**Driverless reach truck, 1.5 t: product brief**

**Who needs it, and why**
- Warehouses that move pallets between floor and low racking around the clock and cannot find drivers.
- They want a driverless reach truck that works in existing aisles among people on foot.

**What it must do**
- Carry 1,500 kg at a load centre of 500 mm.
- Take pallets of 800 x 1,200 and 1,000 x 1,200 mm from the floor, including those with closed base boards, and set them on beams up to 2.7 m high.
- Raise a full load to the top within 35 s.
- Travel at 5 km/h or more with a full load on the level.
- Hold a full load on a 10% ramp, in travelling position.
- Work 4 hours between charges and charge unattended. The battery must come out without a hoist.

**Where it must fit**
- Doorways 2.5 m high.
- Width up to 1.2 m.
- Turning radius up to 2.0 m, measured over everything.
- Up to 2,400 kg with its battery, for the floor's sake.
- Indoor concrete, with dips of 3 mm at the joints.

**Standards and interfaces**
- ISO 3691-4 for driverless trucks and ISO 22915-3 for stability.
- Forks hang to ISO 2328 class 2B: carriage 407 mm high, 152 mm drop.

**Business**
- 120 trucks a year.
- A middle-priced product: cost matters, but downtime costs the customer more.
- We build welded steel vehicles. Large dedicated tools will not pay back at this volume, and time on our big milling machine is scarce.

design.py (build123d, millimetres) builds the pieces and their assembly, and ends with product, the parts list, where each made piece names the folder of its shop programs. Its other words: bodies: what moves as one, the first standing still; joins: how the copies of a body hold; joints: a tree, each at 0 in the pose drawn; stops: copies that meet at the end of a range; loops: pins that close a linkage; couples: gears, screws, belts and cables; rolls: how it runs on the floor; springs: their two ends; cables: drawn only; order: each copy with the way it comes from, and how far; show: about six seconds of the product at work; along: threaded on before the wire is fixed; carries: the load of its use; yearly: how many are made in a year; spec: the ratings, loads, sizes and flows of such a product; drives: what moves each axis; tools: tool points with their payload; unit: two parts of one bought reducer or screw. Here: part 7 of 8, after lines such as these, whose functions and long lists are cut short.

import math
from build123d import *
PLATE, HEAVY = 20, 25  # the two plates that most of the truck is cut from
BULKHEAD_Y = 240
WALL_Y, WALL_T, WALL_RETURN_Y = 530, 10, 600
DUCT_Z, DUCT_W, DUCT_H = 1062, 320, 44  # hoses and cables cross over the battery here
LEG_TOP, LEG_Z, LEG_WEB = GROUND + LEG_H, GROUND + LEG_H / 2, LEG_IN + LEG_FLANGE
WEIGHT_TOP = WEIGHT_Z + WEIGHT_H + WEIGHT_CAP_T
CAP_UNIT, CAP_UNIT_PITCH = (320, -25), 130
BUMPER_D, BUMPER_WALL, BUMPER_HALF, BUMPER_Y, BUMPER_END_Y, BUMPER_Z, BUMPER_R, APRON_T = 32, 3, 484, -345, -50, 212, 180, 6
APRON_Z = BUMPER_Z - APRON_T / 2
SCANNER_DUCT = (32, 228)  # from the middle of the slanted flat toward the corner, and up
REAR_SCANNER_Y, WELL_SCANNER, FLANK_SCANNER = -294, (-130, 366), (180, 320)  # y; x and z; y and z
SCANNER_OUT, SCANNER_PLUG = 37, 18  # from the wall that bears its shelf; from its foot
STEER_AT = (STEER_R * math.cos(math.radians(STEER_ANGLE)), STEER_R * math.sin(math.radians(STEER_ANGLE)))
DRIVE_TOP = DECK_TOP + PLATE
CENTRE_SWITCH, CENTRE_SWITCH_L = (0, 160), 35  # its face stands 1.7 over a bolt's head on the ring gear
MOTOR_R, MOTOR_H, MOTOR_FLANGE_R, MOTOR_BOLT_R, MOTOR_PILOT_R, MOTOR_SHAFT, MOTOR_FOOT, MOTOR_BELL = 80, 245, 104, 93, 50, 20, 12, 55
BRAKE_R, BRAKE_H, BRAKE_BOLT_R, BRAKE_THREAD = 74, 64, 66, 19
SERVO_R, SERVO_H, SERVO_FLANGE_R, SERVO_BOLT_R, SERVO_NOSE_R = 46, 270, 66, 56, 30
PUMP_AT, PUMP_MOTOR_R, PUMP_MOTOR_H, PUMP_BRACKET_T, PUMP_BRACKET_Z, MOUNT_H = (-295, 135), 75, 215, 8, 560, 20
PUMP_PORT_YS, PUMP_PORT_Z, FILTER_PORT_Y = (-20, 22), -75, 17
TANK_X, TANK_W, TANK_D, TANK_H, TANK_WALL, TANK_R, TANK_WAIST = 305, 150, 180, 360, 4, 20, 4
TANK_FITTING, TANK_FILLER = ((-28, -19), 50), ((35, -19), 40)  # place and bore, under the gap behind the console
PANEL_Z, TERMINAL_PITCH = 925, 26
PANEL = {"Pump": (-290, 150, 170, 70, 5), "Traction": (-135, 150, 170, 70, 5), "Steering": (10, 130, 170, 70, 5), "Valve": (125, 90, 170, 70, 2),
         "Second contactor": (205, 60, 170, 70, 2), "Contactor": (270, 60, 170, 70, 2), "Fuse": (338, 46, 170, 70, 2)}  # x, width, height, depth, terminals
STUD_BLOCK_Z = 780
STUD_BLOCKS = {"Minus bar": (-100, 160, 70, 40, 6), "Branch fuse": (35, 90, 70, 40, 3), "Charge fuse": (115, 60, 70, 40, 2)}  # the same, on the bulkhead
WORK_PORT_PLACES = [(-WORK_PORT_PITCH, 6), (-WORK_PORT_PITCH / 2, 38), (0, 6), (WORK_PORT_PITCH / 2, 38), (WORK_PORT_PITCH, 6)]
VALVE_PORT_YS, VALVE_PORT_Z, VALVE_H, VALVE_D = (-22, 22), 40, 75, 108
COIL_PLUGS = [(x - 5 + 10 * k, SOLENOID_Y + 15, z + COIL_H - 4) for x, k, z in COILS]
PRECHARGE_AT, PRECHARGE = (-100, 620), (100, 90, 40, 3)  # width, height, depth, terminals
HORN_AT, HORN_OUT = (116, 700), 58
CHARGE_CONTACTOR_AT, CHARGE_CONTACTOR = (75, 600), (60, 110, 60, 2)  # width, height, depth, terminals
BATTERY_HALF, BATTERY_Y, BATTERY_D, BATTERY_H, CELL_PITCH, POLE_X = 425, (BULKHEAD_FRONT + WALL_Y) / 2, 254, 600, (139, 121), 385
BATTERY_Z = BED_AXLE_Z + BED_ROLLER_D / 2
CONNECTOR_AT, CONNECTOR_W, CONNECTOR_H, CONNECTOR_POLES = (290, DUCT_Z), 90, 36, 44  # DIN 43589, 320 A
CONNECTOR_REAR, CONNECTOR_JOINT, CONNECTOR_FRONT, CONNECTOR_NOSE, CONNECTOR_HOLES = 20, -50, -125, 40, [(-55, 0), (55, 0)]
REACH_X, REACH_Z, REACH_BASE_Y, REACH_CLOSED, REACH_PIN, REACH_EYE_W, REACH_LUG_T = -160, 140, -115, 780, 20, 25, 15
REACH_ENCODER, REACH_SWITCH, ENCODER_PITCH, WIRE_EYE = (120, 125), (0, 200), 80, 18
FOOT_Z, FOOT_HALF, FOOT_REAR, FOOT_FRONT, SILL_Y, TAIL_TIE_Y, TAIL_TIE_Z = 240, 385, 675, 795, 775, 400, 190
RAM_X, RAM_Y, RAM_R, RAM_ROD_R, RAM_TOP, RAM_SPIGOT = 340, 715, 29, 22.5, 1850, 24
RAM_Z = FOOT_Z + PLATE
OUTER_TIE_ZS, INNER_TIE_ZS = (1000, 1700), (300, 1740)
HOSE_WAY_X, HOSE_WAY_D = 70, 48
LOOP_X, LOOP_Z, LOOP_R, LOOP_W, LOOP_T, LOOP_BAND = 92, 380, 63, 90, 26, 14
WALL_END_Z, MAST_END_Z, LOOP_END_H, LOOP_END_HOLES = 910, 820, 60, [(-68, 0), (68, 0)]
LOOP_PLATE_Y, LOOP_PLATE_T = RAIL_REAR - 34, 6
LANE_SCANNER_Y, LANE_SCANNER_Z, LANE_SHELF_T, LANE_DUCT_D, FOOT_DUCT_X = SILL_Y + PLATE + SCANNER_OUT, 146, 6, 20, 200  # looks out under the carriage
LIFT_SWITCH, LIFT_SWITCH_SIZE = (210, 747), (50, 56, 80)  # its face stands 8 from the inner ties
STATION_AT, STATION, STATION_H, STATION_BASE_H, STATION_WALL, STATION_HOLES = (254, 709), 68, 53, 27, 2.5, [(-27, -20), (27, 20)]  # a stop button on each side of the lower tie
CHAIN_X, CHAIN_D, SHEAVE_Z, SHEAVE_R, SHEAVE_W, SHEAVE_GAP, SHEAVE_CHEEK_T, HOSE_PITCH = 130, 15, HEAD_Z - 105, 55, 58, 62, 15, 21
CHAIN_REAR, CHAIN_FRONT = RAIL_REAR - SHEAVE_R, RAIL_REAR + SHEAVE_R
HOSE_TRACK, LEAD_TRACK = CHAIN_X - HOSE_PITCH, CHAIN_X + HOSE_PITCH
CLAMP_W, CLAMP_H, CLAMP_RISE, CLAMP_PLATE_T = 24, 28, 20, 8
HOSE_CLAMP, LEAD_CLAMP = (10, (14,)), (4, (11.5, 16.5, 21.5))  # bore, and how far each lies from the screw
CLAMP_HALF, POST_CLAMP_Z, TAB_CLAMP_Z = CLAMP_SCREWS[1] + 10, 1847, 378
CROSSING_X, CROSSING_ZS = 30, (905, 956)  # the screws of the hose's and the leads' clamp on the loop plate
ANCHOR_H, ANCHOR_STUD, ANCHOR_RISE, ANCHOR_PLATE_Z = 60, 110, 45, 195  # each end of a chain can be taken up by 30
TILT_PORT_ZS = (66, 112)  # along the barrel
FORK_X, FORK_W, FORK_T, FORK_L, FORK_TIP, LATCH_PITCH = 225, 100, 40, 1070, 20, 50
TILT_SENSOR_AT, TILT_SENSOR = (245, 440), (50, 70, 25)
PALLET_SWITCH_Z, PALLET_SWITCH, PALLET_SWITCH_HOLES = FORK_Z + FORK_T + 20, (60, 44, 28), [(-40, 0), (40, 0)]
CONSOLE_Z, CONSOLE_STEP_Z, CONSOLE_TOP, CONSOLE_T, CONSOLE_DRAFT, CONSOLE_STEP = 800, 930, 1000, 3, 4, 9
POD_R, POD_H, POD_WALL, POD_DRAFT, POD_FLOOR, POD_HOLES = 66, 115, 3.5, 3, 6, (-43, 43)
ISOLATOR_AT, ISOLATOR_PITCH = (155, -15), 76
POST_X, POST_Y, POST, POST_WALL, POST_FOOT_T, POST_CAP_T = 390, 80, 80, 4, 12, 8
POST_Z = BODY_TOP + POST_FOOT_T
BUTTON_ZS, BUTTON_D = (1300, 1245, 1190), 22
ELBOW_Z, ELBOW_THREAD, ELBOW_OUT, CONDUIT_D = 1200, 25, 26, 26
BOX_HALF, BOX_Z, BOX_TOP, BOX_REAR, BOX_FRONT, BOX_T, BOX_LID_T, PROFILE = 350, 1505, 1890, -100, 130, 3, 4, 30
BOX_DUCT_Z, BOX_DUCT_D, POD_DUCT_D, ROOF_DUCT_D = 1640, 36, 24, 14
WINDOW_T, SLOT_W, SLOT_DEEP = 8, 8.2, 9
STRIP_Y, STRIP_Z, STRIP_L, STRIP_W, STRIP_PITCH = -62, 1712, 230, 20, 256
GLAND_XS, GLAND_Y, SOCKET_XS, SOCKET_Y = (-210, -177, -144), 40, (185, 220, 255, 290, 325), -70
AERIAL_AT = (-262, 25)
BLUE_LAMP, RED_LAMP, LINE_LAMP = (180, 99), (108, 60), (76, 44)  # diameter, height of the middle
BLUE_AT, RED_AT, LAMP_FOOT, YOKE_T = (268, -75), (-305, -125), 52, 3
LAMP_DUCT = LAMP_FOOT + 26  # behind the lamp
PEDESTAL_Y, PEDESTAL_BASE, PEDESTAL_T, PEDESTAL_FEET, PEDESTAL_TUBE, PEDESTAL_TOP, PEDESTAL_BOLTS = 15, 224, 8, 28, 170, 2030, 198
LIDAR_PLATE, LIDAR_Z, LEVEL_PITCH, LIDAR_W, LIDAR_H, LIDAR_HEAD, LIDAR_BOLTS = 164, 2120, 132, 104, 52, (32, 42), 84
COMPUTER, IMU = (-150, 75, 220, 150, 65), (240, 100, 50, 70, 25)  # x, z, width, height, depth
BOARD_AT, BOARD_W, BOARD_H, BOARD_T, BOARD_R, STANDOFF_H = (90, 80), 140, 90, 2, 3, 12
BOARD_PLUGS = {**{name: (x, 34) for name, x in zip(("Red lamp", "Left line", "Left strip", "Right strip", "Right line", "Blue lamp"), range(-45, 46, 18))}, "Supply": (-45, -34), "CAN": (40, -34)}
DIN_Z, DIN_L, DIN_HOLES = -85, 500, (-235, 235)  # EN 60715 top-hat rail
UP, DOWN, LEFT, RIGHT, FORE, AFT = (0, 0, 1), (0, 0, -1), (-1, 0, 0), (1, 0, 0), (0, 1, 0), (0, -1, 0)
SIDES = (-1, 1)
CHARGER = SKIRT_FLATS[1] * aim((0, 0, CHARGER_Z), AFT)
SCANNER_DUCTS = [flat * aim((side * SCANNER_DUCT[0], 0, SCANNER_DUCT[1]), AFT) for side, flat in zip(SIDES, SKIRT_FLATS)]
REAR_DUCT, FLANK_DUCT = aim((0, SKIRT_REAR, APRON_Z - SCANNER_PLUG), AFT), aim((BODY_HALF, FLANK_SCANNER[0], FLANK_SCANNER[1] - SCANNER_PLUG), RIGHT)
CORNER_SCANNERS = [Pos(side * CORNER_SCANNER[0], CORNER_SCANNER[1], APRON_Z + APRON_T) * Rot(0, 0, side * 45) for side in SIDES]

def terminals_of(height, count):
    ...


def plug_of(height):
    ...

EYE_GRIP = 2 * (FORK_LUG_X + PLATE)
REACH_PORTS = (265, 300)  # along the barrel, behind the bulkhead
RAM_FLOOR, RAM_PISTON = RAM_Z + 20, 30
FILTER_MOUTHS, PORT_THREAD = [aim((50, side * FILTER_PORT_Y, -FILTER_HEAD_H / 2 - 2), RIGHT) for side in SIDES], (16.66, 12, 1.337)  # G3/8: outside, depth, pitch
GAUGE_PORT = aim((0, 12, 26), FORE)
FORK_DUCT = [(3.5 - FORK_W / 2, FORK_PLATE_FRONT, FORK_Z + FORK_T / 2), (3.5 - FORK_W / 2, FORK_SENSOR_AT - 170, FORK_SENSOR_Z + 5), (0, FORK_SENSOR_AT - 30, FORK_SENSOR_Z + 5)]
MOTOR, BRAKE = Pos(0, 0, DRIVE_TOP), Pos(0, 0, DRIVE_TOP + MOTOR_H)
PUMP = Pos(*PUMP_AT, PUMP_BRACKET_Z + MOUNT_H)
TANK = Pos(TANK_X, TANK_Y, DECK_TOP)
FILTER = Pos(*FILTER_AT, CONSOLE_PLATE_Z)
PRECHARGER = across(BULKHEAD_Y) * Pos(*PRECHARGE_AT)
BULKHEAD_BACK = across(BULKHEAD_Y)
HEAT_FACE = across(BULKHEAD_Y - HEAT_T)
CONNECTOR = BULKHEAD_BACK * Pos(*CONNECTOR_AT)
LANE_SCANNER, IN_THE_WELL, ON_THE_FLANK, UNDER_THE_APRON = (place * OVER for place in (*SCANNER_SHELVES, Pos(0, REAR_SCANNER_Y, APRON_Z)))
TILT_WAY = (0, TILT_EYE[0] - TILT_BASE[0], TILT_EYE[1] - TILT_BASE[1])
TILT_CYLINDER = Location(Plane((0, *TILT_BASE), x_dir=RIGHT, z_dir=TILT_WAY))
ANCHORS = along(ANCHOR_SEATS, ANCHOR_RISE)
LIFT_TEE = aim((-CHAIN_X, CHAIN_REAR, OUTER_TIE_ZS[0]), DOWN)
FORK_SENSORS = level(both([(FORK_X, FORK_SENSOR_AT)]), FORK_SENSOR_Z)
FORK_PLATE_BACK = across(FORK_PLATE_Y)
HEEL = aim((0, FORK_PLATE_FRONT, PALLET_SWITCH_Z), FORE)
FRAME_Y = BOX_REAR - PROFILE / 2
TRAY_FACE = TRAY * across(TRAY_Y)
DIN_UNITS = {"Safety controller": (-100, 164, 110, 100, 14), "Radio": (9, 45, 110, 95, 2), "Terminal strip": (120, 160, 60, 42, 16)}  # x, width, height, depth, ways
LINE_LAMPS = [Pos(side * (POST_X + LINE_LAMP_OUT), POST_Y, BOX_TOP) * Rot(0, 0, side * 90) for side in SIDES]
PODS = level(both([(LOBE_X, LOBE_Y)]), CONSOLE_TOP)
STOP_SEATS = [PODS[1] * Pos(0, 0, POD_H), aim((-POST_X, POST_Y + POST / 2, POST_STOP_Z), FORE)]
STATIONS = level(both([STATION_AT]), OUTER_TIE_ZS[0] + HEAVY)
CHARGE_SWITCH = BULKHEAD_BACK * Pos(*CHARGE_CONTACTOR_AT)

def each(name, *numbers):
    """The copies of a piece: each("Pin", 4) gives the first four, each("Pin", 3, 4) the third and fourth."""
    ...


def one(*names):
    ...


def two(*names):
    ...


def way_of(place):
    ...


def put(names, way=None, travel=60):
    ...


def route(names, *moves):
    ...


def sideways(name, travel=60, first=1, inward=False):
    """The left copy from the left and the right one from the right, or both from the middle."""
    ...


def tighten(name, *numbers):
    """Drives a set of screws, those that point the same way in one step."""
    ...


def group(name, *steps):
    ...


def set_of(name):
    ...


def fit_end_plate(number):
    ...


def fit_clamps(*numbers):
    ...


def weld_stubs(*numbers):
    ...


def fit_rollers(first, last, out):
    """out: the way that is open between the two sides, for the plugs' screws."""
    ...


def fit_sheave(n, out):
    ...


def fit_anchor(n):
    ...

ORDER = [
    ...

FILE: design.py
    group("tank", put("Tank-1"), put("Tank fitting-1", UP, TANK_H), put("Filler cap-1", UP, 40)), put("@tank", AFT, 520), put("Tank strap-1", AFT, 520), *tighten("Strap screw"),
    route("Charge contactor-1", (0, 0, 250), (0, -500, 0)), route(each("Charge contactor screw"), (0, -80, 0), (0, 0, 300), (0, -500, 0)),
    route("Precharge unit-1", (0, 0, 250), (0, -500, 0)), route(each("Precharge screw"), (0, -80, 0), (0, 0, 300), (0, -500, 0)),
    route("Horn-1", (0, 0, 100), (0, -500, 0)), *tighten("Horn screw"), put(one(*STUD_BLOCKS), AFT, 520), *tighten("Stud block screw"),
    put(one("Battery plug", "Battery socket"), AFT, 300), *tighten("Connector screw"),
    put(each("Weight cap", 3, 4), AFT, 320), put(two("Corner weight"), AFT, 320), *tighten("Weight bolt"), put(two("Weight cap"), AFT, 320), *tighten("Weight cap bolt"), *tighten("Pillar stud"),
    put(one("Valve block", "Converter"), UP, 100), *tighten("Cap unit screw"),
    group("panel", put("Heat plate-1"), put(one("Pump controller", "Traction controller", "Steering controller", "Valve controller", "Fuse") + two("Contactor"), AFT), *tighten("Controller screw")),
    put("@panel", AFT, 520), *tighten("Heat plate screw"),
    group("mast",
          put("Mast sill-1"), put("Reach lug-1", AFT, 80), put("Reach lug-2", AFT, 80), put("Scanner shelf-1", FORE), *sideways("Reach side"), *weld_stubs(1, 2, 3, 4), put("Reach tie-1", UP), put("Mast foot-1", AFT, 200),
          put(two("Outer rail"), FORE, 150), put(two("Outer tie"), AFT, 100), put("Tie rib-1", AFT), put("Loop plate-1", AFT, 120), put(two("Clamp post"), UP, 30), *fit_rollers(1, 4, DOWN), put(each("Tie grommet", 4), UP, 35), put("Wire eye-1", AFT, 20),
          put("Foot grommet-1", AFT, 30), put("Foot grommet-2", UP, 30), put("Lane scanner-1", DOWN, 80), *tighten("Lane scanner screw", 2), put("Loop end-2", AFT, 100), *tighten("Loop end screw", 3, 4),
          put("Wire encoder-2", AFT, 100), *tighten("Lift encoder screw"), put("Lift switch-1", UP), *tighten("Lift switch screw"),
          put("Lift tee-1", DOWN, 50), put("Tee nut-1", UP, 25), put("Pressure sensor-1", AFT, 20), *fit_anchor(1), *fit_anchor(2), *fit_clamps(1, 2), *fit_clamps(5),
          put(two("Stop station"), UP, 30), put(each("Station screw"), UP, STATION_H), *[put([f"Stop station lid-{n}", f"Stop station button-{n}"], UP, 30) for n in (1, 2)],
          *[route([f"Ram barrel-{n}", f"Ram rod-{n}"], (0, 0, 25), (0, -150, 0)) for n in (1, 2)], put(each("Ram cap", 4), AFT), *tighten("Ram cap screw"),
          group("inner mast",
                put("Mast head-1"), put("Head rib-1", DOWN), put("Sheave cheek-2", DOWN), put("Sheave cheek-1", DOWN), put("Sheave cheek-3", DOWN), put("Sheave cheek-4", DOWN), put(two("Inner rail"), DOWN),
                put(two("Head gusset"), DOWN, 100), put(two("Inner tie"), AFT), *weld_stubs(5, 6, 7, 8),
                *fit_rollers(5, 8, FORE), put("Wire eye-2", DOWN, 20), *fit_sheave(1, LEFT), *fit_sheave(2, RIGHT),
                group("carriage", *[group(f"carriage side {n}", put(f"Carriage side-{n}"), *weld_stubs(n + 8, n + 10)) for n in (1, 2)],
                      put("Carriage bridge-1"), put(two("Carriage lug"), AFT), put(two("Clamp tab"), DOWN, 30), put("@carriage side 1", LEFT), put("@carriage side 2", RIGHT), put("Anchor plate-1", AFT, 150), *fit_rollers(9, 12, AFT),
                      *fit_anchor(3), *fit_anchor(4),
                      put(one("Tilt barrel", "Tilt rod"), TILT_WAY, 220), put("Tilt pin-1", LEFT, 85), *fit_end_plate(7), *fit_clamps(3, 4)),
                put("@carriage", DOWN, 500)),
          put("@inner mast", UP, 2000), *tighten("Ram bolt"),
          group("fork frame", put("Fork plate-1"), put(two("Fork bar"), AFT), put(two("Fork rib", "Fork lug"), AFT, 100), *sideways("Pivot bush", 40), put(two("Grease nipple"), UP, 15),
                put("Tilt sensor-1", AFT), *tighten("Tilt sensor screw"), put(one("Pallet switch", "Pallet paddle"), FORE), *tighten("Pallet switch screw"),
                *[put(f"Fork-{n}", way, 300) for n, way in ((1, LEFT), (2, RIGHT))], put(two("Fork latch"), UP, 45), put(two("Fork sensor"), UP, 20), *tighten("Fork sensor screw"),
                group("backrest", put("Backrest-1"), put("Backrest bar-1", FORE), put(each("Backrest rod", 4), FORE), put(each("Backrest tab", 4), FORE)), put("@backrest", FORE, 1200), *tighten("Backrest bolt")),
          put("@fork frame", FORE, 150), put("Pivot shaft-1", LEFT, 700), *sideways("Pivot circlip", 12), put("Eye pin-1", LEFT, EYE_GRIP + 10), *fit_end_plate(8)),
    put("@mast", FORE, 1300), route("Reach pin-2", (0, 0, 170), (0, -100, 0)), *fit_end_plate(4), put(two("Reach stop"), FORE, 80), *tighten("Stop bolt"),
    put(two("Pillar"), UP, 30), group("console", put("Console plate-1"), put("Filter head-1", DOWN), *tighten("Filter screw"),
                                      put("Console-1", UP, 220), put(two("Isolator sleeve"), UP, 10), put("Battery isolator-1", UP, 30), *tighten("Console screw", 5, 6)),
    route("@console", (0, 0, 5), (0, -130, 0), (0, 0, 220)), *tighten("Pillar screw"), put(two("Pod grommet") + each("Pod sleeve", 4), UP, 20), route("Return filter-1", (0, 0, -160), (0, -350, 0)),
    group("left pod", put("Pod-1"), put("Ready lamp-1", UP), put("Panel nut-1", DOWN, 120)), put("@left pod", UP, 30),
    group("right pod", put("Pod-2"), put("Stop collar-1", UP, 10), put("Stop button-1", UP), put("Panel nut-2", DOWN, 120)), put("@right pod", UP, 30), *tighten("Console screw", 4),
    group("left post", put("Left post-1"), put("Post foot-1", DOWN, 20), put("Post cap-1", UP, 20), put("Conduit elbow-1", LEFT, 15), put(set_of("Post rivet nut")[::2], RIGHT, 20),
          put("Stop collar-2", FORE, 10), put("Stop button-2", FORE)),
    group("right post", put("Right post-1"), put("Post foot-2", DOWN, 20), put("Post cap-2", UP, 20), put(each("Push button", 3), AFT, 45), put(set_of("Post rivet nut")[1::2], LEFT, 20)),
    put("@left post", UP), put("@right post", UP), *tighten("Post bolt"),
    group("control box", put("Box floor-1"), put("Cable hanger-1", DOWN, 20), put("Voice alarm-1", DOWN, 20), *tighten("Alarm screw"), put("Box shell-1", UP, 20), put("Box roof-1", UP, 20),
          put(each("Gland", 3) + each("Socket", 5), DOWN, 20), put(set_of("Door rivet nut"), AFT, 20), put(set_of("Roof rivet nut"), UP, 20),
          put(two("Strip rivet nut"), LEFT, 15), put(each("Strip rivet nut", 3, 4), RIGHT, 15),
          group("tray", put("Electronics tray-1"), put(set_of("Ear rivet nut"), FORE, 15), put(set_of("Tray rivet nut"), AFT, 15), put(one("Computer", "Inertial sensor", "DIN rail"), AFT),
                put(each("Standoff", 4), AFT, 15), put(each("Standoff nut", 4), FORE, 10), put("Controller board-1", AFT, 20),
                *tighten("Tray unit screw"), *tighten("Rail screw"), *tighten("Board screw"), put(one(*DIN_UNITS), AFT, 20)),
          put("@tray", AFT, 260), *tighten("Tray screw"), *sideways("Light strip", 30), *tighten("Strip screw")),
    put("@control box", UP, 600), *[route([f"Box bolt-{k}" for k in (n, n + 2, n + 4)], (-side * 52, 0, 0), (0, -260, 0)) for n, side in enumerate(SIDES, 1)],
    *[route(f"Post grommet-{n}", (-side * 30, 0, 0), (0, -260, 0)) for n, side in enumerate(SIDES, 1)], put(each("Roof grommet", 3), UP, 15),
    put("Wiring cover-1", AFT, 60), route(each("Wiring cover screw"), (0, 0, 90), (0, -260, 0)),
    group("door", put("Window-1"), put(one("Touchscreen", "Touchscreen face"), AFT), *tighten("Screen screw"), *sideways("Frame stile", 20), put("Frame rail-1", DOWN, 20), put("Frame rail-2", UP, 20), *tighten("Frame corner screw")),
    put("@door", AFT, 80), *tighten("Frame screw"),
    group("pedestal", put("Pedestal base-1"), put("Pedestal tube-1", UP, 20), put("Pedestal top-1", UP, 20), *tighten("Levelling stud"), put(each("Levelling nut", 4), UP, 110), put(each("Levelling nut", 5, 8), UP, 35),
          group("lidar", put("Lidar plate-1"), put("Lidar-1", UP, 90), *tighten("Lidar screw")), put("@lidar", UP, 100), put(each("Levelling nut", 9, 12), UP, 20)),
    put(each("Pedestal spacer", 4), UP, 20), put("@pedestal", UP), *tighten("Pedestal screw"), put("Aerial-1", UP, 20),
    put(one("Blue lamp", "Blue lens"), UP), put(one("Red lamp", "Red lens"), UP), *[put([f"Line lamp-{n}", f"Line lens-{n}"], UP) for n in (1, 2)], *tighten("Lamp screw"), *tighten("Line lamp screw"),
    put(["Charging block-1", *two("Charging pad")], way_of(CHARGER)), *tighten("Charger screw"),
    group("bumper", put("Bumper-1"), put("Apron-1", UP), put(two("Bumper plug"), FORE, 20), put(two("Corner scanner"), UP, 20), *tighten("Scanner screw"),
          put("Rear scanner-1", DOWN, 20), *tighten("Rear scanner screw")), put("@bumper", AFT, 350), *tighten("Bumper bolt"),
    put("Battery-1", RIGHT, 950), put(one("Battery latch", "Latch plunger"), FORE, 40),
    *[step for n, side in enumerate(SIDES, 1) for step in (group(f"gate {n}", put(f"Battery gate-{n}"), put(f"Gate buffer-{n}", (-side, 0, 0), 20)), put(f"@gate {n}", (side, 0, 0), 100))],
    *tighten("Gate screw"), *sideways("Oval plate", 100), *tighten("Oval plate screw"),
    put("Side scanner-1", LEFT, 130), *tighten("Side scanner screw"), put("Battery lid-1", UP, 20), *tighten("Lid screw"),
]


# ================================================================ cables, hoses and chains
def lead(d, finish, *line):
    """A cable along a line, with round corners; a corner's fourth number is its own radius. A body's name in the line says what carries the points after it."""
    body, corners = "frame", []
    for item in line:
        if isinstance(item, str):
            body = item
        else:
            corners.append((body, Vector(item[:3]), item[3] if len(item) > 3 else 4 * d))
    legs = [b[1] - a[1] for a, b in zip(corners, corners[1:])]
    through = [(*corners[0][:2], legs[0])]
    for k, (before, after) in enumerate(zip(legs, legs[1:]), 1):
        body, corner, bend = corners[k]
        room = min(before.length / (1 if k == 1 else 2), after.length / (1 if k == len(legs) - 1 else 2))
        back = min(bend * math.tan(math.radians(before.get_angle(after)) / 2), room)
        through += [(body, corner - before.normalized() * back, before), (body, corner + after.normalized() * back, after)]
    through.append((*corners[-1][:2], legs[-1]))
    apart = [point for point, following in zip(through, through[1:]) if (point[1] - following[1]).length > 1] + through[-1:]
    return {"d": d, "finish": finish, "through": [[body, [round(v, 1) for v in point], [round(v, 3) for v in way.normalized()]] for body, point, way in apart]}


def to(point, x=None, y=None, z=None):
    """The point with some of its coordinates changed."""
    return tuple(old if new is None else new for old, new in zip(point, (x, y, z)))


def spot(place, x=0, y=0, z=0):
    return tuple((place * Pos(x, y, z)).position)


def lug(unit, number, d=12):
    """Where a cable's lug lies on a power terminal."""
    x, _, height, depth, count = PANEL[unit]
    return spot(HEAT_FACE * Pos(x, PANEL_Z), *terminals_of(height, count)[number], depth + d / 2)


def block_lug(unit, number, d):
    x, _, height, depth, count = STUD_BLOCKS[unit]
    return spot(BULKHEAD_BACK * Pos(x, STUD_BLOCK_Z), *terminals_of(height, count)[number], depth + d / 2)


def link(d, finish, start, end, z):
    """From lug to lug, by way of the lane at z."""
    return lead(d, finish, start, to(start, z=z), to(end, z=z), end)


def riser(d, finish, start, end):
    """From a lug on the bulkhead up to one on the heat plate."""
    return lead(d, finish, start, to(start, z=start[2] + 36), to(end, z=end[2] - 44), end)


def plug(unit, pin=0):
    x, _, height, depth, _ = PANEL[unit]
    return spot(HEAT_FACE * Pos(x + pin, PANEL_Z), *plug_of(height), depth)


def socket(unit, number, row):
    """A socket of a unit on the top-hat rail, in the upper (1) or lower (-1) row."""
    x, width, height, depth, ways = DIN_UNITS[unit]
    return spot(TRAY_FACE, x + (width - 14) * (number / (ways - 1) - 0.5), DIN_Z + row * (height / 2 - 10), depth - 5)


def port(pin):
    """A plug on the computer."""
    return spot(TRAY_FACE * Pos(COMPUTER[0] + pin, COMPUTER[1]), *plug_of(COMPUTER[3]), COMPUTER[4])


def pad(name):
    """A terminal block on the controller board."""
    return spot(TRAY_FACE * Pos(*BOARD_AT), *BOARD_PLUGS[name], STANDOFF_H + BOARD_T + 5)


def jumper(d, finish, start, end, y):
    """Between two plugs that look aft, by way of the lane at y."""
    return lead(d, finish, start, to(start, y=y), to(end, y=y), end)


def from_plug(d, start, *line, y=132):
    return lead(d, GREY, start, to(start, y=y), *line)


def loop(lane):
    """Over the battery, and down through the energy chain to the mast."""
    x = LOOP_X + lane
    return [(x, WALL_Y + 50, DUCT_Z + 4), (x, LOOP_REAR, WALL_END_Z + 50), *hanging(x)]


def hanging(x):
    return [(x, LOOP_REAR, LOOP_Z, LOOP_R), "reach", (x, LOOP_FRONT, LOOP_Z, LOOP_R)]


def to_the_mast(d, pin, lane, *line):
    """From the valve controller's plug, through the energy chain."""
    start = plug("Valve", pin)
    return from_plug(d, start, to(start, y=140, z=1010), (LOOP_X + lane, 140, DUCT_Z + 4), *loop(lane), *line, y=140)


def to_safety(side, place, number, row, y):
    """Up a post, at a place in its bundle, and along the lane at y to a socket of the safety controller."""
    return up_the_post(side, *place, *into(socket("Safety controller", number, row), y, side * 250))


def safe_to_the_mast(d, way, y, lane, *line):
    """From the safety controller down the right post, along the lane at y, and through the energy chain."""
    return lead(d, GREY, *reversed(to_safety(1, *way)), (330, y, DUCT_Z + 14), (LOOP_X + lane, y, DUCT_Z + 14), *loop(lane), *line)


def across_the_mast(lane, z):
    """From the energy chain through a clamp on the loop plate, and past the encoder's wire."""
    return [(LOOP_X + lane, LOOP_FRONT, MAST_END_Z + 40), (LOOP_X + lane, CROSSING_Y, z), (0, CROSSING_Y, z)]

def through_the_ties(lane, side, dx, crossing=None):
    """From the energy chain straight up through one side's holes in both ties; dx is outward."""
    x = side * (HOSE_WAY_X + dx)
    below = [*across_the_mast(lane, crossing)[:2], (x, CROSSING_Y, crossing)] if side < 0 else [(LOOP_X + lane, LOOP_FRONT, MAST_END_Z + 45), (x, RAM_Y, MAST_END_Z + 105)]
    return [*below, (x, RAM_Y + 6 * (side < 0), OUTER_TIE_ZS[0]), (x, RAM_Y, OUTER_TIE_ZS[0] + 90), (x, RAM_Y, OUTER_TIE_ZS[1] + 42)]


def over_sheave(x):
    return ["lift", *[(x, y, SHEAVE_Z + SHEAVE_R, SHEAVE_R) for y in (CHAIN_REAR, CHAIN_FRONT)], "carriage"]


def up_the_mast(track):
    """From the upper tie through the clamp on its post, over a sheave, and through the clamp on the carriage; leads pass behind the post."""
    behind = [(track * 0.7, RAM_Y - 10, OUTER_TIE_ZS[1] + 52), (track, RAM_Y - 10, OUTER_TIE_ZS[1] + 62)] * (abs(track) > CHAIN_X)
    return [*behind, (track, CHAIN_REAR, POST_CLAMP_Z - 34), (track, CHAIN_REAR, POST_CLAMP_Z), *over_sheave(track), (track, CHAIN_FRONT, TAB_CLAMP_Z)]


def up_the_post(side, dx, dy, *line):
    """From under the shelf, up a post and into the control box; dx and dy are the lead's place in the bundle."""
    x, y, z = side * (POST_X + dx), POST_Y + dy, BOX_DUCT_Z + dx
    return [(x, y, DUCT_Z - 12), (x, y, POST_Z + 10), (x, y + side * 20, POST_Z + 50), (x + side * 8, y + side * 20, z - 65), (x + side * 8, y, z), (side * (BOX_HALF - 45), y, z), *line]


def into(end, y, x):
    """The last stretch to a plug in the control box."""
    return [(x, y, end[2]), to(end, y=y), end]


RED, DARK, GREY, PALE, HOSE = "#8c1c14 rubber", "black rubber", "#2c2d30 rubber", "light grey rubber", "#1c1c1c rubber"
POLES = [(POLE_X, BATTERY_Y + side * CELL_PITCH[1] / 2, BATTERY_Z + BATTERY_H - 34) for side in SIDES]
PLUG_POLES, SOCKET_POLES = ([spot(CONNECTOR, -side * CONNECTOR_POLES / 2, 0, z) for side in SIDES] for z in (CONNECTOR_REAR, CONNECTOR_FRONT))  # plus, minus
LOOP_REAR, LOOP_FRONT = WALL_Y + WALL_T + LOOP_T / 2, LOOP_PLATE_Y - LOOP_T / 2
SERVO_TOP, BELL_Z = DRIVE_TOP + SERVO_H, DRIVE_TOP + MOTOR_H - MOTOR_BELL + 6
ISOLATOR_LUGS = [(ISOLATOR_AT[0] + side * 14, ISOLATOR_AT[1] + 27, CONSOLE_TOP + 50) for side in SIDES]
MOTOR_LUGS = [(k * TERMINAL_PITCH, MOTOR_R + 36, DRIVE_TOP + MOTOR_H - MOTOR_BELL - 38) for k in (-1, 0, 1)]
CONVERTER_TOP, VALVE = (-CAP_UNIT[0], CAP_UNIT[1], WEIGHT_TOP + 125), Pos(*CAP_UNIT, WEIGHT_TOP)
WORK_PORTS = [spot(VALVE, x, y, VALVE_H + 16) for x, y in WORK_PORT_PLACES]
VALVE_PORTS = [spot(VALVE, -5 - CAP_UNIT_PITCH / 2, y, VALVE_PORT_Z) for y in VALVE_PORT_YS]
PUMP_PORTS = [spot(PUMP, 56, y, PUMP_PORT_Z) for y in PUMP_PORT_YS]
TANK_PORTS = [spot(TANK, TANK_FITTING[0][0] - 50, TANK_FITTING[0][1] + side * FILTER_PORT_Y, TANK_H + 20) for side in SIDES]
FILTER_PORTS = [spot(FILTER * mouth, z=-PORT_THREAD[1]) for mouth in FILTER_MOUTHS]
PRECHARGE_LUGS = [spot(PRECHARGER, x, y, PRECHARGE[2] + 2) for x, y in terminals_of(PRECHARGE[1], PRECHARGE[3])]  # key switch, drive rail, battery
PRECHARGE_PLUG = spot(PRECHARGER, *plug_of(PRECHARGE[1]), PRECHARGE[2])
STATION_GLANDS = [spot(place, -side * (STATION / 2 + 9), 0, STATION_BASE_H / 2) for side, place in zip(SIDES, STATIONS)]
CROSSING_Y, HOSE_CROSSING, LEAD_CROSSINGS = LOOP_PLATE_Y - CLAMP_RISE, CROSSING_ZS[0] + HOSE_CLAMP[1][0], [CROSSING_ZS[1] - x for x in LEAD_CLAMP[1]]
TILT_PORTS = [spot(TILT_CYLINDER, side * 58, 0, z) for side, z in zip(SIDES, TILT_PORT_ZS)]
CHARGE_LUGS = [spot(CHARGE_SWITCH, x, y, CHARGE_CONTACTOR[2] + 4.5) for x, y in terminals_of(CHARGE_CONTACTOR[1], 2)]
CHARGE_COIL = spot(CHARGE_SWITCH, *plug_of(CHARGE_CONTACTOR[1]), CHARGE_CONTACTOR[2])
GLAND_TOPS = [(x, GLAND_Y, BOX_Z + 36) for x in GLAND_XS]
TILT_SENSOR_PLUG = spot(FORK_PLATE_BACK * Pos(*TILT_SENSOR_AT), *plug_of(TILT_SENSOR[1]), TILT_SENSOR[2])
GAUGE_PLUG = spot(LIFT_TEE * GAUGE_PORT, z=40)

# Supply rails
#   Battery rail: 24 V from the 270 Ah battery through its 320 A connector, the 300 A fuse and the 350 A isolator, and back from the minus bar; 70 mm2 leads.
#   Drive rail: behind two 350 A contactors in series. Traction and pump controllers take 50 mm2 leads, and share a limit of 300 A over the CAN bus.
#   The steering controller (80 A, 16 mm2) and the valves' supply (10 A, 2.5 mm2) have branch fuses of their own on this rail.
#   Control rail: 24 V, 12.5 A from the isolated converter, which hangs between the isolator and the minus bar. It feeds the valve controller's logic,
#   and the terminal strip, which fuses each branch. The converter's plus lead begins with an in-line fuse of 20 A, which is drawn as cable
#   Key switch: 24 V, 10 A from behind the isolator, through the precharge unit's fuse, to the logic of the three motor controllers; 1.5 mm2 leads. They stay on the CAN bus through a safety stop.
#   Precharge: at each start or reset the safety controller closes the unit's relay, which fills the controllers' capacitors through 10 ohm (2.4 A), and closes the contactors at 90% of the battery's volts.
#   The relay is open in a stop, and its mirror contact is read. Both of the unit's leads from the rails begin with an in-line fuse of 15 A, which is drawn as cable
#   Charging: 24 V, 100 A from the contact block through the charge contactor, a 125 A fuse and the isolator, and back from the minus bar; 25 mm2 leads. The pads are dead until the truck docks.
# Drivers and inputs, each with the cable that reaches it
#   Traction motor: traction controller, 200 A, three 50 mm2 phases. Its brake (1.7 A) and encoder: the same controller's plug, a lead each.
#   Pump motor: pump controller, 275 A, three 50 mm2 phases; its encoder: that controller's plug.
#   Steering motor: steering controller, 70 A, three 16 mm2 phases. Its absolute encoder and the centre switch: that controller's plug, a lead each.
#   Six solenoids (lift, lower, reach out and in, tilt up and down; 1.5 A each, from the drive rail), charge contactor, horn, voice alarm and ready lamp: ten of the valve controller's twelve outputs, a lead each.
#   Fork sensors, pallet switch and tilt sensor: valve controller, a lead each. The pallet switch ends the approach, and a load is lifted only while it is pressed.
#   Four stop buttons, three push buttons, seven scanners, both wire encoders, reach and lift switches, pressure sensor, and the second channels of the traction and steering encoders:
#   safety controller, two channels each, through the posts. It checks each wire encoder against its switch, and passes height, reach and load on to the computer and the valve controller.
#   The pressure weighs the load and bars a lift over the rating; when it falls, the chains are slack and lowering stops.
#   It picks the scanners' fields by speed, steering angle, reach, height and load, and stops the truck above 0.3 m/s with the mast out or the forks over 500.
#   The mast comes in only while the well's field, which shortens with it, is clear. Each of its two channels drops one contactor and reads its mirror contact;
#   either cuts all three motors, lets the brake close and lets the valves spring shut, so that reach, tilt, lifting and lowering stop. A third lead takes the traction controller's torque and brake output off.
#   Lidar, screen, radio, inertial sensor and service sockets: computer, which is master of the CAN bus. Lamps and light strips: controller board.
#   No unit has a fan; the controllers are cooled by the heat plate and the bulkhead.
BATTERY_LEADS = [
    *[lead(14, finish, pole, to(pole, z=955), to(end, y=y, z=960), to(end, y=y), end) for finish, pole, end, y in zip((RED, DARK), POLES, SOCKET_POLES, (430, 470))],
    lead(14, RED, PLUG_POLES[0], to(PLUG_POLES[0], y=155), to(lug("Fuse", 1, 14), z=960), lug("Fuse", 1, 14)),
    lead(14, DARK, PLUG_POLES[1], to(PLUG_POLES[1], y=140), (175, 140, 960), (175, 140, 828), to(block_lug("Minus bar", 5, 14), z=828), block_lug("Minus bar", 5, 14)),
    lead(14, RED, lug("Fuse", 0, 14), to(lug("Fuse", 0, 14), y=150, z=1005), (230, 110, 1050), to(ISOLATOR_LUGS[1], y=75), ISOLATOR_LUGS[1]),
    lead(14, RED, ISOLATOR_LUGS[0], to(ISOLATOR_LUGS[0], y=125), to(lug("Contactor", 1), y=140, z=990), lug("Contactor", 1, 14)),
    lead(14, RED, lug("Contactor", 0, 14), lug("Second contactor", 1, 14)),
    link(14, RED, lug("Second contactor", 0, 14), lug("Traction", 1, 14), 937), link(12, RED, lug("Traction", 1), lug("Pump", 1), 937),
    riser(12, DARK, block_lug("Minus bar", 1, 12), lug("Traction", 0)), link(12, DARK, block_lug("Minus bar", 0, 12), lug("Pump", 0), 832),
    link(8, RED, block_lug("Branch fuse", 2, 8), lug("Second contactor", 0, 8), 845),
    riser(8, RED, block_lug("Branch fuse", 0, 8), lug("Steering", 1, 8)), riser(8, DARK, block_lug("Minus bar", 4, 8), lug("Steering", 0, 8)),
    riser(4, RED, block_lug("Branch fuse", 1, 4), lug("Valve", 1, 4)), riser(4, DARK, block_lug("Minus bar", 4, 4), lug("Valve", 0, 4)),
    *[lead(12, DARK, lug("Traction", k + 2), to(lug("Traction", k + 2), z=780), to(end, z=660), end) for k, end in enumerate(MOTOR_LUGS)],
    *[lead(12, DARK, lug("Pump", k), to(lug("Pump", k), z=PUMP_BRACKET_Z + MOUNT_H + PUMP_MOTOR_H + 10)) for k in (2, 3, 4)],
    *[lead(8, DARK, lug("Steering", k, 8), to(lug("Steering", k, 8), z=740), (x, STEER_AT[1], 740), (x, STEER_AT[1], SERVO_TOP)) for k in (2, 3, 4) for x in [STEER_AT[0] + 14 * (k - 3)]],
    *[lead(9, finish, spot(CHARGER, dx), spot(CHARGER, dx, 0, -60), (215 + dx, -110, 130), (215 + dx, 110, 215), (176 + dx, 180, 235), *rest)
      for finish, dx, rest in ((RED, 5, [(181, 180, 490), to(CHARGE_LUGS[1], x=165, y=125), to(CHARGE_LUGS[1], y=125), CHARGE_LUGS[1]]),
                               (DARK, -5, [(171, 180, 700), to(block_lug("Minus bar", 3, 9), z=700), block_lug("Minus bar", 3, 9)]))],
    lead(9, RED, CHARGE_LUGS[0], to(CHARGE_LUGS[0], y=135), to(block_lug("Charge fuse", 0, 9), y=150, z=680), to(block_lug("Charge fuse", 0, 9), z=730), block_lug("Charge fuse", 0, 9)),
    link(9, RED, block_lug("Charge fuse", 1, 9), lug("Contactor", 1, 9), 822),
    lead(8, DARK, block_lug("Minus bar", 2, 8), to(block_lug("Minus bar", 2, 8), y=122), (-184, 116, 772), (-235, -10, 776), (-310, -10, 776), to(CONVERTER_TOP, x=-310, y=-10)),
    lead(8, RED, to(ISOLATOR_LUGS[0], z=CONSOLE_TOP + 25), (141, 125, 1025), (-196, 125, 1025), (-196, 125, 785), (-290, 0, 785), to(CONVERTER_TOP, x=-290, y=0)),
    *[lead(4, RED, start, to(start, y=y, z=750), to(start, y=y, z=z), to(end, y=y, z=z), to(end, y=y), end)
      for start, end, y, z in ((block_lug("Charge fuse", 1, 4), PRECHARGE_LUGS[2], 182, 672), (block_lug("Branch fuse", 2, 4), PRECHARGE_LUGS[1], 176, 680))],
    *[lead(4, RED, PRECHARGE_LUGS[0], to(PRECHARGE_LUGS[0], x=x, y=146), (x, 146, 945), to(end, y=146, z=945), to(end, y=146), end)
      for x, end in ((-203, plug("Pump", 12)), (-198, plug("Traction", -16)), (-193, plug("Steering", -10)))],
]
BODY_LEADS = [
    lead(7, DARK, to(CONVERTER_TOP, x=-290, y=-30), (-290, -30, 790), (-210, 114, 775), (-210, 114, 1100), (GLAND_XS[0], GLAND_Y, 1250), to(GLAND_TOPS[0], z=1550), (-205, -40, 1590), *into(socket("Terminal strip", 1, -1), -40, -100)),
    lead(5, DARK, to(CONVERTER_TOP, x=-275, y=-40), (-275, -40, 770), (-190, 108, 765), (-190, 108, 1012), to(plug("Valve", -20), y=108, z=1012), to(plug("Valve", -20), y=120), plug("Valve", -20)),
    lead(9, DARK, plug("Traction", -25), to(plug("Traction", -25), y=118), (-160, 118, 1090), (GLAND_XS[1], GLAND_Y, 1250), GLAND_TOPS[1], (-230, -25, 1600), (-230, -25, 1700), (-195, -15, 1805), port(-45)),
    lead(7, DARK, plug("Contactor"), to(plug("Contactor"), y=112), to(plug("Contactor"), y=112, z=1012), (210, 55, 1012), (GLAND_XS[2], GLAND_Y, 1012), to(GLAND_TOPS[2], z=1540), (-95, -38, 1528), (-126, -74, 1546),
         to(socket("Safety controller", 2, -1), y=-45), socket("Safety controller", 2, -1)),
    from_plug(5, plug("Second contactor"), to(plug("Second contactor"), y=132, z=DUCT_Z - 20), *up_the_post(1, 7, -6, *into(socket("Safety controller", 3, -1), -34, 230))),
    from_plug(5, plug("Traction", -33), to(plug("Traction", -33), y=132, z=DUCT_Z - 20), *up_the_post(-1, 7, -6, *into(socket("Safety controller", 0, -1), -34, -250))),
    *[jumper(5, GREY, plug(a, 22), plug(b, -22 if b != "Valve" else -16), 142) for a, b in (("Pump", "Traction"), ("Traction", "Steering"), ("Steering", "Valve"))],
    from_plug(5, plug("Traction", -8), (-143, 132, 770), (-40, 40, 770), spot(BRAKE, -30, 30, BRAKE_H + 25), spot(BRAKE, -30, 30, BRAKE_H)),
    from_plug(5, plug("Traction", 6), (-129, 132, 740), (-119, 0, 690), (-119, 0, BELL_Z), (-MOTOR_R - 6, 0, BELL_Z)),
    lead(5, GREY, (-MOTOR_R - 6, 7, BELL_Z), (-128, 7, BELL_Z), (-128, 7, 690), (-178, 126, 745), (-178, 126, DUCT_Z - 12), *up_the_post(-1, 7, 6, *into(socket("Safety controller", 1, -1), -26, -250))),
    from_plug(5, plug("Pump"), (-290, 132, 850), (-300, 110, 830), (-300, 110, PUMP_BRACKET_Z + MOUNT_H + PUMP_MOTOR_H)),
    from_plug(4, plug("Steering"), (10, 132, 760), (*CENTRE_SWITCH, 600), (*CENTRE_SWITCH, DRIVE_TOP + 20)),
    from_plug(5, plug("Steering", 10), (20, 132, 755), (STEER_AT[0] - 7, STEER_AT[1] + 16, 755), (STEER_AT[0] - 7, STEER_AT[1] + 16, SERVO_TOP)),
    lead(5, GREY, (STEER_AT[0] + 7, STEER_AT[1] + 16, SERVO_TOP), (STEER_AT[0] + 7, STEER_AT[1] + 16, 755), (190, 122, 755), (190, 122, DUCT_Z - 12), *up_the_post(1, 7, 6, *into(socket("Safety controller", 4, -1), -40, 230))),
    *[from_plug(4, plug("Valve", 2 + 4 * k), (127 + 4 * k, 116, 780), (205, -45, 776 + 4 * k), to(end, z=776 + 4 * k), end, y=116) for k, place in enumerate(COIL_PLUGS) for end in [spot(VALVE, *place)]],
    lead(5, GREY, PRECHARGE_PLUG, to(PRECHARGE_PLUG, y=182), to(PRECHARGE_PLUG, x=-170, y=182), (-184, 138, 720), (-184, 138, DUCT_Z - 22), *to_safety(-1, (0, 11), 5, -1, -14)),
    from_plug(4, plug("Valve", -18), (107, 128, 700), to(CHARGE_COIL, y=128), CHARGE_COIL, y=128),
    from_plug(4, plug("Valve", -14), (111, 140, HORN_AT[1]), (HORN_AT[0] - HORN_OUT, 140, HORN_AT[1]), (HORN_AT[0] - HORN_OUT, BULKHEAD_Y - 36, HORN_AT[1]), y=140),
    lead(4, GREY, *reversed(to_safety(1, (6, 11.5), 9, -1, -14)), (197, 132, DUCT_Z - 30), (197, 132, 830), (158, 200, 730), (158, 200, 300), (60, 205, 240), (60, 195, REACH_SWITCH[1]), (0, 195, REACH_SWITCH[1]), (0, BULKHEAD_Y - 22, REACH_SWITCH[1])),
    lead(4, GREY, *reversed(to_safety(1, (12, 0), 10, -1, -46)), (197, 127, DUCT_Z - 36), (197, 127, 820), (166, 204, 740), (166, 204, 180), (REACH_ENCODER[0], 204, 180), (REACH_ENCODER[0], 300, 180), (REACH_ENCODER[0], 300, REACH_ENCODER[1] + 30)),
    lead(6, GREY, spot(UNDER_THE_APRON, 0, -31, SCANNER_PLUG), spot(REAR_DUCT, 0, 0, -42), (-190, -165, 200), (-215, -40, 205), (-178, 205, 205), (-178, 205, 560), (-194, 198, 700), (-194, 198, 800), (-212, 140, 850), (-212, 140, DUCT_Z - 30),
         *to_safety(-1, (-7, -6), 4, 1, -34)),
    lead(6, GREY, spot(ON_THE_FLANK, 0, 31, SCANNER_PLUG), spot(FLANK_DUCT, 0, 0, -50), (350, 215, 302), (176, 207, 302), (176, 207, 560), (194, 198, 700), (194, 198, 800), (212, 140, 850), (212, 140, DUCT_Z - 30),
         *to_safety(1, (0, 11), 6, 1, -58)),
    lead(6, GREY, spot(IN_THE_WELL, 31, 0, SCANNER_PLUG), spot(IN_THE_WELL, 65, 0, SCANNER_PLUG), (WELL_SCANNER[0] + 65, LOOP_REAR - 8, 450), (WELL_SCANNER[0] + 65, LOOP_REAR - 8, 980), (WELL_SCANNER[0] + 65, WALL_Y + 40, DUCT_Z + 4),
         (WELL_SCANNER[0] + 65, 100, DUCT_Z + 4), *to_safety(-1, (-7, 6), 9, 1, -40)),
    lead(5, GREY, spot(STOP_SEATS[1], 0, 0, -45), spot(STOP_SEATS[1], 0, 0, -62), *to_safety(-1, (-7, 0), 11, -1, -20)[3:]),
    from_plug(5, plug("Valve", 2), (127, 132, 1015), (60, 30, 1015), (-180, 90, 1030), (-300, 75, 1130), (-258, 60, 1360), (-262, 60, BOX_Z - 111)),
    lead(5, PALE, spot(PODS[0], 0, 0, POD_H - 45), spot(PODS[0], 0, 0, -110), (-150, -40, 780), (-100, 125, 780), (-100, 125, 1040), (95, 125, 1040), to(plug("Valve", -22), y=125), plug("Valve", -22)),
    lead(6, GREY, spot(PODS[1], 0, 0, POD_H - 45), spot(PODS[1], 0, 0, -150), (330, 40, 786), (392, 140, 786), (392, 140, DUCT_Z - 60), *up_the_post(1, 0, -3, *into(socket("Safety controller", 7, 1), -45, 200))),
    *[lead(6, GREY, spot(scanner, -side * 31, 0, SCANNER_DUCT[1] - APRON_Z - APRON_T), spot(duct, 0, 0, 30), spot(duct, 0, 0, -55), (side * 225, -40, SCANNER_DUCT[1] - 10), (side * 186, 198, SCANNER_DUCT[1] - 10),
           (side * 186, 198, 800), (side * 204, 140, 850), (side * 204, 140, DUCT_Z - 12),
           *up_the_post(side, 0, 4, *into(socket("Safety controller", 2 + side, 1), -30 - 4 * side, side * 250))) for side, scanner, duct in zip(SIDES, CORNER_SCANNERS, SCANNER_DUCTS)],
    lead(CONDUIT_D, GREY, (-POST_X - POST / 2 - ELBOW_OUT, POST_Y, ELBOW_Z - 48), (-456, 80, 1080), (-456, 215, 900), (-470, 170, 570), (-492, 222, 420), (-492, 222, LEG_TOP + 100)),
    lead(6, GREY, (9 - POST_X - POST / 2, POST_Y, ELBOW_Z), (-POST_X, POST_Y - 24, ELBOW_Z), *up_the_post(-1, 0, -4, *into(socket("Safety controller", 0, 1), -20, -260))[3:]),
    *[lead(5, GREY, (POST_X + dx, POST_Y - 4, z), (POST_X + dx, POST_Y + 16, z), (POST_X + dx, POST_Y + 16, 1570), (POST_X + dx, POST_Y + dx, BOX_DUCT_Z - 8), (300, POST_Y + dx, BOX_DUCT_Z - 8),
           *into(socket("Safety controller", 6 + k, -1), -20 - 4 * k, 260)) for k, (dx, z) in enumerate(zip((-6, 0, 6), BUTTON_ZS))],
]
BOX_LEADS = [
    *[jumper(5, DARK, socket("Terminal strip", k + 1, 1), end, -12 - 6 * k) for k, end in enumerate((socket("Radio", 1, 1), socket("Safety controller", 8, 1), port(48)))],
    jumper(5, GREY, port(-52), socket("Safety controller", 2, 1), -24),
    jumper(5, DARK, socket("Terminal strip", 5, 1), pad("Supply"), 30), jumper(5, GREY, port(38), pad("CAN"), 10), jumper(5, GREY, port(26), socket("Radio", 0, 1), -16),
    jumper(4, GREY, port(14), spot(TRAY_FACE * Pos(*IMU[:2]), *plug_of(IMU[3]), IMU[4]), 18),
    lead(8, GREY, port(0), to(port(0), y=-10), (-100, -10, 1720), (-100, FRAME_Y - WINDOW_T / 2 + 45, 1720)),
    lead(8, GREY, port(-14), to(port(-14), y=0), (-120, 0, 1850), (0, PEDESTAL_Y, 1850), (0, PEDESTAL_Y, LIDAR_Z - 80)),
    lead(4, DARK, socket("Radio", 0, -1), to(socket("Radio", 0, -1), y=-50), (AERIAL_AT[0], -50, 1700), (*AERIAL_AT, 1800), (*AERIAL_AT, BOX_TOP - 12)),
    *[lead(4, GREY, port(-38 + 4 * k), to(port(-38 + 4 * k), y=-58), (-170 + 5 * k, -58, 1545 + 5 * k), (x, -58, 1545 + 5 * k), (x, SOCKET_Y, BOX_Z + 12)) for k, x in enumerate(SOCKET_XS)],
    *[lead(5, DARK, pad(name), to(pad(name), y=50), (x, y + LAMP_DUCT, 1825), (x, y + LAMP_DUCT, BOX_TOP + z), (x, y + back, BOX_TOP + z))
      for name, (x, y), back, z in (("Blue lamp", BLUE_AT, 0.14 * BLUE_LAMP[0] + 24, 28), ("Red lamp", RED_AT, 0.42 * RED_LAMP[0], RED_LAMP[1]))],
    *[lead(4, DARK, pad(name), to(pad(name), y=-5), (side * 290, -5, 1830), (side * 290, STRIP_Y, 1800), (side * (BOX_HALF - 8), STRIP_Y, 1800)) for side, name in zip(SIDES, ("Left strip", "Right strip"))],
    *[lead(4, DARK, pad(name), to(pad(name), y=24), (side * 305, 24, 1845), (side * 305, POST_Y, BOX_DUCT_Z + 7), (side * (POST_X - 4), POST_Y, BOX_DUCT_Z + 7),
           (side * (POST_X - 4), POST_Y, BOX_TOP + 20), spot(lamp, 0, 0.42 * LINE_LAMP[0], LINE_LAMP[1] - 6)) for side, name, lamp in zip(SIDES, ("Left line", "Right line"), LINE_LAMPS)],
]
TRACKS = (LEAD_TRACK - 2.5, LEAD_TRACK + 2.5)
MAST_LEADS = [
    *[to_the_mast(4, pin, lane, *through_the_ties(lane, side, 2, LEAD_CROSSINGS[0]), *up_the_mast(x), (x, CHAIN_FRONT, 335), (x, 945, 310), "tilt",
                  (x, 945, 170), to(duct[0], y=965, z=duct[0][2] - 1), *duct[1:], spot(place, 0, -28, 5))
      for side, pin, lane, place in zip(SIDES, (-10, -6), (12, -3), FORK_SENSORS) for x, duct in [(side * TRACKS[0], [(side * FORK_X + x, y, z) for x, y, z in FORK_DUCT])]],
    to_the_mast(4, -2, 2, *through_the_ties(2, 1, 7), *up_the_mast(TRACKS[1]), (TRACKS[1], CHAIN_FRONT, 335), (TRACKS[1], 950, 310), "tilt",
                to(TILT_SENSOR_PLUG, y=950, z=310), to(TILT_SENSOR_PLUG, y=955), TILT_SENSOR_PLUG),
    to_the_mast(4, 4, 17, *through_the_ties(17, -1, 7, LEAD_CROSSINGS[1]), *up_the_mast(-TRACKS[1]), (-TRACKS[1], CHAIN_FRONT, 335), (-TRACKS[1], 950, 310), "tilt",
                (-TRACKS[1], 950, 190), (-100, 975, PALLET_SWITCH_Z + 14), spot(HEEL, 100, 14, 16), spot(HEEL, PALLET_SWITCH[0] / 2, 14, 16)),
    safe_to_the_mast(4, ((-13, 0), 12, -1, -52), 92, 7, *through_the_ties(7, 1, 12), (110, 692, OUTER_TIE_ZS[1] + 50), (LIFT_SWITCH[0], 692, OUTER_TIE_ZS[1] + 55),
                     (LIFT_SWITCH[0], LIFT_SWITCH[1] - LIFT_SWITCH_SIZE[0] / 2, OUTER_TIE_ZS[1] + 55)),
    safe_to_the_mast(4, ((6, -11.5), 13, -1, -58), 97, 22, *across_the_mast(22, LEAD_CROSSINGS[2]), (-100, CROSSING_Y, LEAD_CROSSINGS[2]), (-100, 668, GAUGE_PLUG[2] - 10), to(GAUGE_PLUG, y=668), GAUGE_PLUG),
    safe_to_the_mast(4, ((-6, -11.5), 10, 1, -64), 102, 27, (LOOP_X + 27, LOOP_FRONT, MAST_END_Z + 60), (FOOT_DUCT_X - 10, LOOP_FRONT, MAST_END_Z + 60), (FOOT_DUCT_X - 10, CHAIN_REAR, RAM_Z + 40), (70, RAM_Y, RAM_Z + 40), (30, RAM_Y, RAM_Z + 40)),
    safe_to_the_mast(6, ((-7, 0), 5, 1, -52), 108, 33, (LOOP_X + 33, LOOP_FRONT, MAST_END_Z + 75), (FOOT_DUCT_X, CHAIN_REAR, MAST_END_Z + 75), (FOOT_DUCT_X, CHAIN_REAR, 200), (0, CHAIN_REAR, 200),
                     (0, CHAIN_REAR, LANE_SCANNER_Z - SCANNER_PLUG), spot(LANE_SCANNER, 0, 31, SCANNER_PLUG)),
    safe_to_the_mast(5, ((0, -10), 11, 1, -39), 115, 40, (LOOP_X + 40, LOOP_FRONT, MAST_END_Z + 45), (HOSE_WAY_X + 6, RAM_Y - 11, MAST_END_Z + 130), (HOSE_WAY_X + 6, RAM_Y - 11, STATION_GLANDS[1][2] + 14),
                     to(STATION_GLANDS[1], x=170), STATION_GLANDS[1]),
    lead(5, GREY, "reach", to(STATION_GLANDS[1], y=STATION_AT[1] - 5), (170, STATION_AT[1] - 5, STATION_GLANDS[1][2]), *[(x, FOOT_REAR + 6, OUTER_TIE_ZS[0] + HEAVY + 3) for x in (120, -120)], to(STATION_GLANDS[0], x=-170), STATION_GLANDS[0]),
]
HOSES = [
    lead(20, HOSE, TANK_PORTS[1], to(TANK_PORTS[1], x=130), (130, 175, PUMP_PORTS[1][2]), (-100, 175, PUMP_PORTS[1][2]), to(PUMP_PORTS[1], x=-170), PUMP_PORTS[1]),
    lead(14, HOSE, PUMP_PORTS[0], to(PUMP_PORTS[0], x=-150), (-60, 138, 480), (150, 138, 480), (170, VALVE_PORTS[0][1], 540), to(VALVE_PORTS[0], x=170), VALVE_PORTS[0]),
    lead(14, HOSE, VALVE_PORTS[1], to(VALVE_PORTS[1], x=190), (185, -75, 780), to(FILTER_PORTS[0], x=185), FILTER_PORTS[0]),
    lead(14, HOSE, FILTER_PORTS[1], to(FILTER_PORTS[1], x=160), (160, 40, 840), to(TANK_PORTS[0], x=180), TANK_PORTS[0]),
    *[lead(10, HOSE, start, to(start, z=z), (x, 30, z), (x, 120, 690), (x, y, low + 100), (x, y, low), (REACH_X + dx, y, low), (REACH_X + dx, min(y, 192), 330), (REACH_X, REACH_BASE_Y + at, 250), (REACH_X, REACH_BASE_Y + at, REACH_Z + 40))
      for start, z, x, y, low, dx, at in ((WORK_PORTS[0], 760, 216, 180, 440, -12, REACH_PORTS[0]), (WORK_PORTS[1], 773, 216, 198, 456, 2, REACH_PORTS[1]))],
    lead(12, HOSE, WORK_PORTS[2], to(WORK_PORTS[2], z=787), (150, 20, 787), (LOOP_X - 37, 124, 770), (LOOP_X - 37, 124, DUCT_Z + 4), *loop(-37), (LOOP_X - 37, LOOP_FRONT, MAST_END_Z + 68),
         spot(LIFT_TEE, 0, 0, OUTER_TIE_ZS[0] - MAST_END_Z - 68), spot(LIFT_TEE, 0, 0, 54)),
    *[lead(12, HOSE, "reach", spot(LIFT_TEE, side * 22, 0, 26), (side * 240, CHAIN_REAR, OUTER_TIE_ZS[0] - 26), (side * 240, RAM_Y, RAM_FLOOR - 9), (side * (RAM_X - RAM_R), RAM_Y, RAM_FLOOR - 9)) for side in SIDES],
    *[lead(10, HOSE, start, to(start, z=z), (220, 10 + 25 * side, z), (LOOP_X + lane + 40, 60, 775), (LOOP_X + lane, 130, 775), (LOOP_X + lane, 130, DUCT_Z + 4), *loop(lane), *through_the_ties(lane, side, -10, HOSE_CROSSING),
           *up_the_mast(side * HOSE_TRACK), "tilt barrel", to(end, x=side * HOSE_TRACK, y=CHAIN_FRONT), end)
      for side, start, z, end, lane in zip(SIDES, WORK_PORTS[3:], (801, 776), TILT_PORTS, (-12, -24))],
]
ENERGY_CHAIN = [lead(LOOP_BAND, "black plastic", (x, LOOP_REAR, WALL_END_Z - LOOP_END_H / 2), *hanging(x), (x, LOOP_FRONT, MAST_END_Z - LOOP_END_H / 2))
                for side in SIDES for x in [LOOP_X + side * (LOOP_W + LOOP_BAND) / 2]]
CHAINS = [lead(CHAIN_D, "blackened steel", "reach", spot(rear, 0, 0, ANCHOR_H), *over_sheave(side * CHAIN_X), spot(front, 0, 0, ANCHOR_H)) for side, rear, front in zip(SIDES, ANCHORS[:2], ANCHORS[2:])]  # leaf chain LH1044
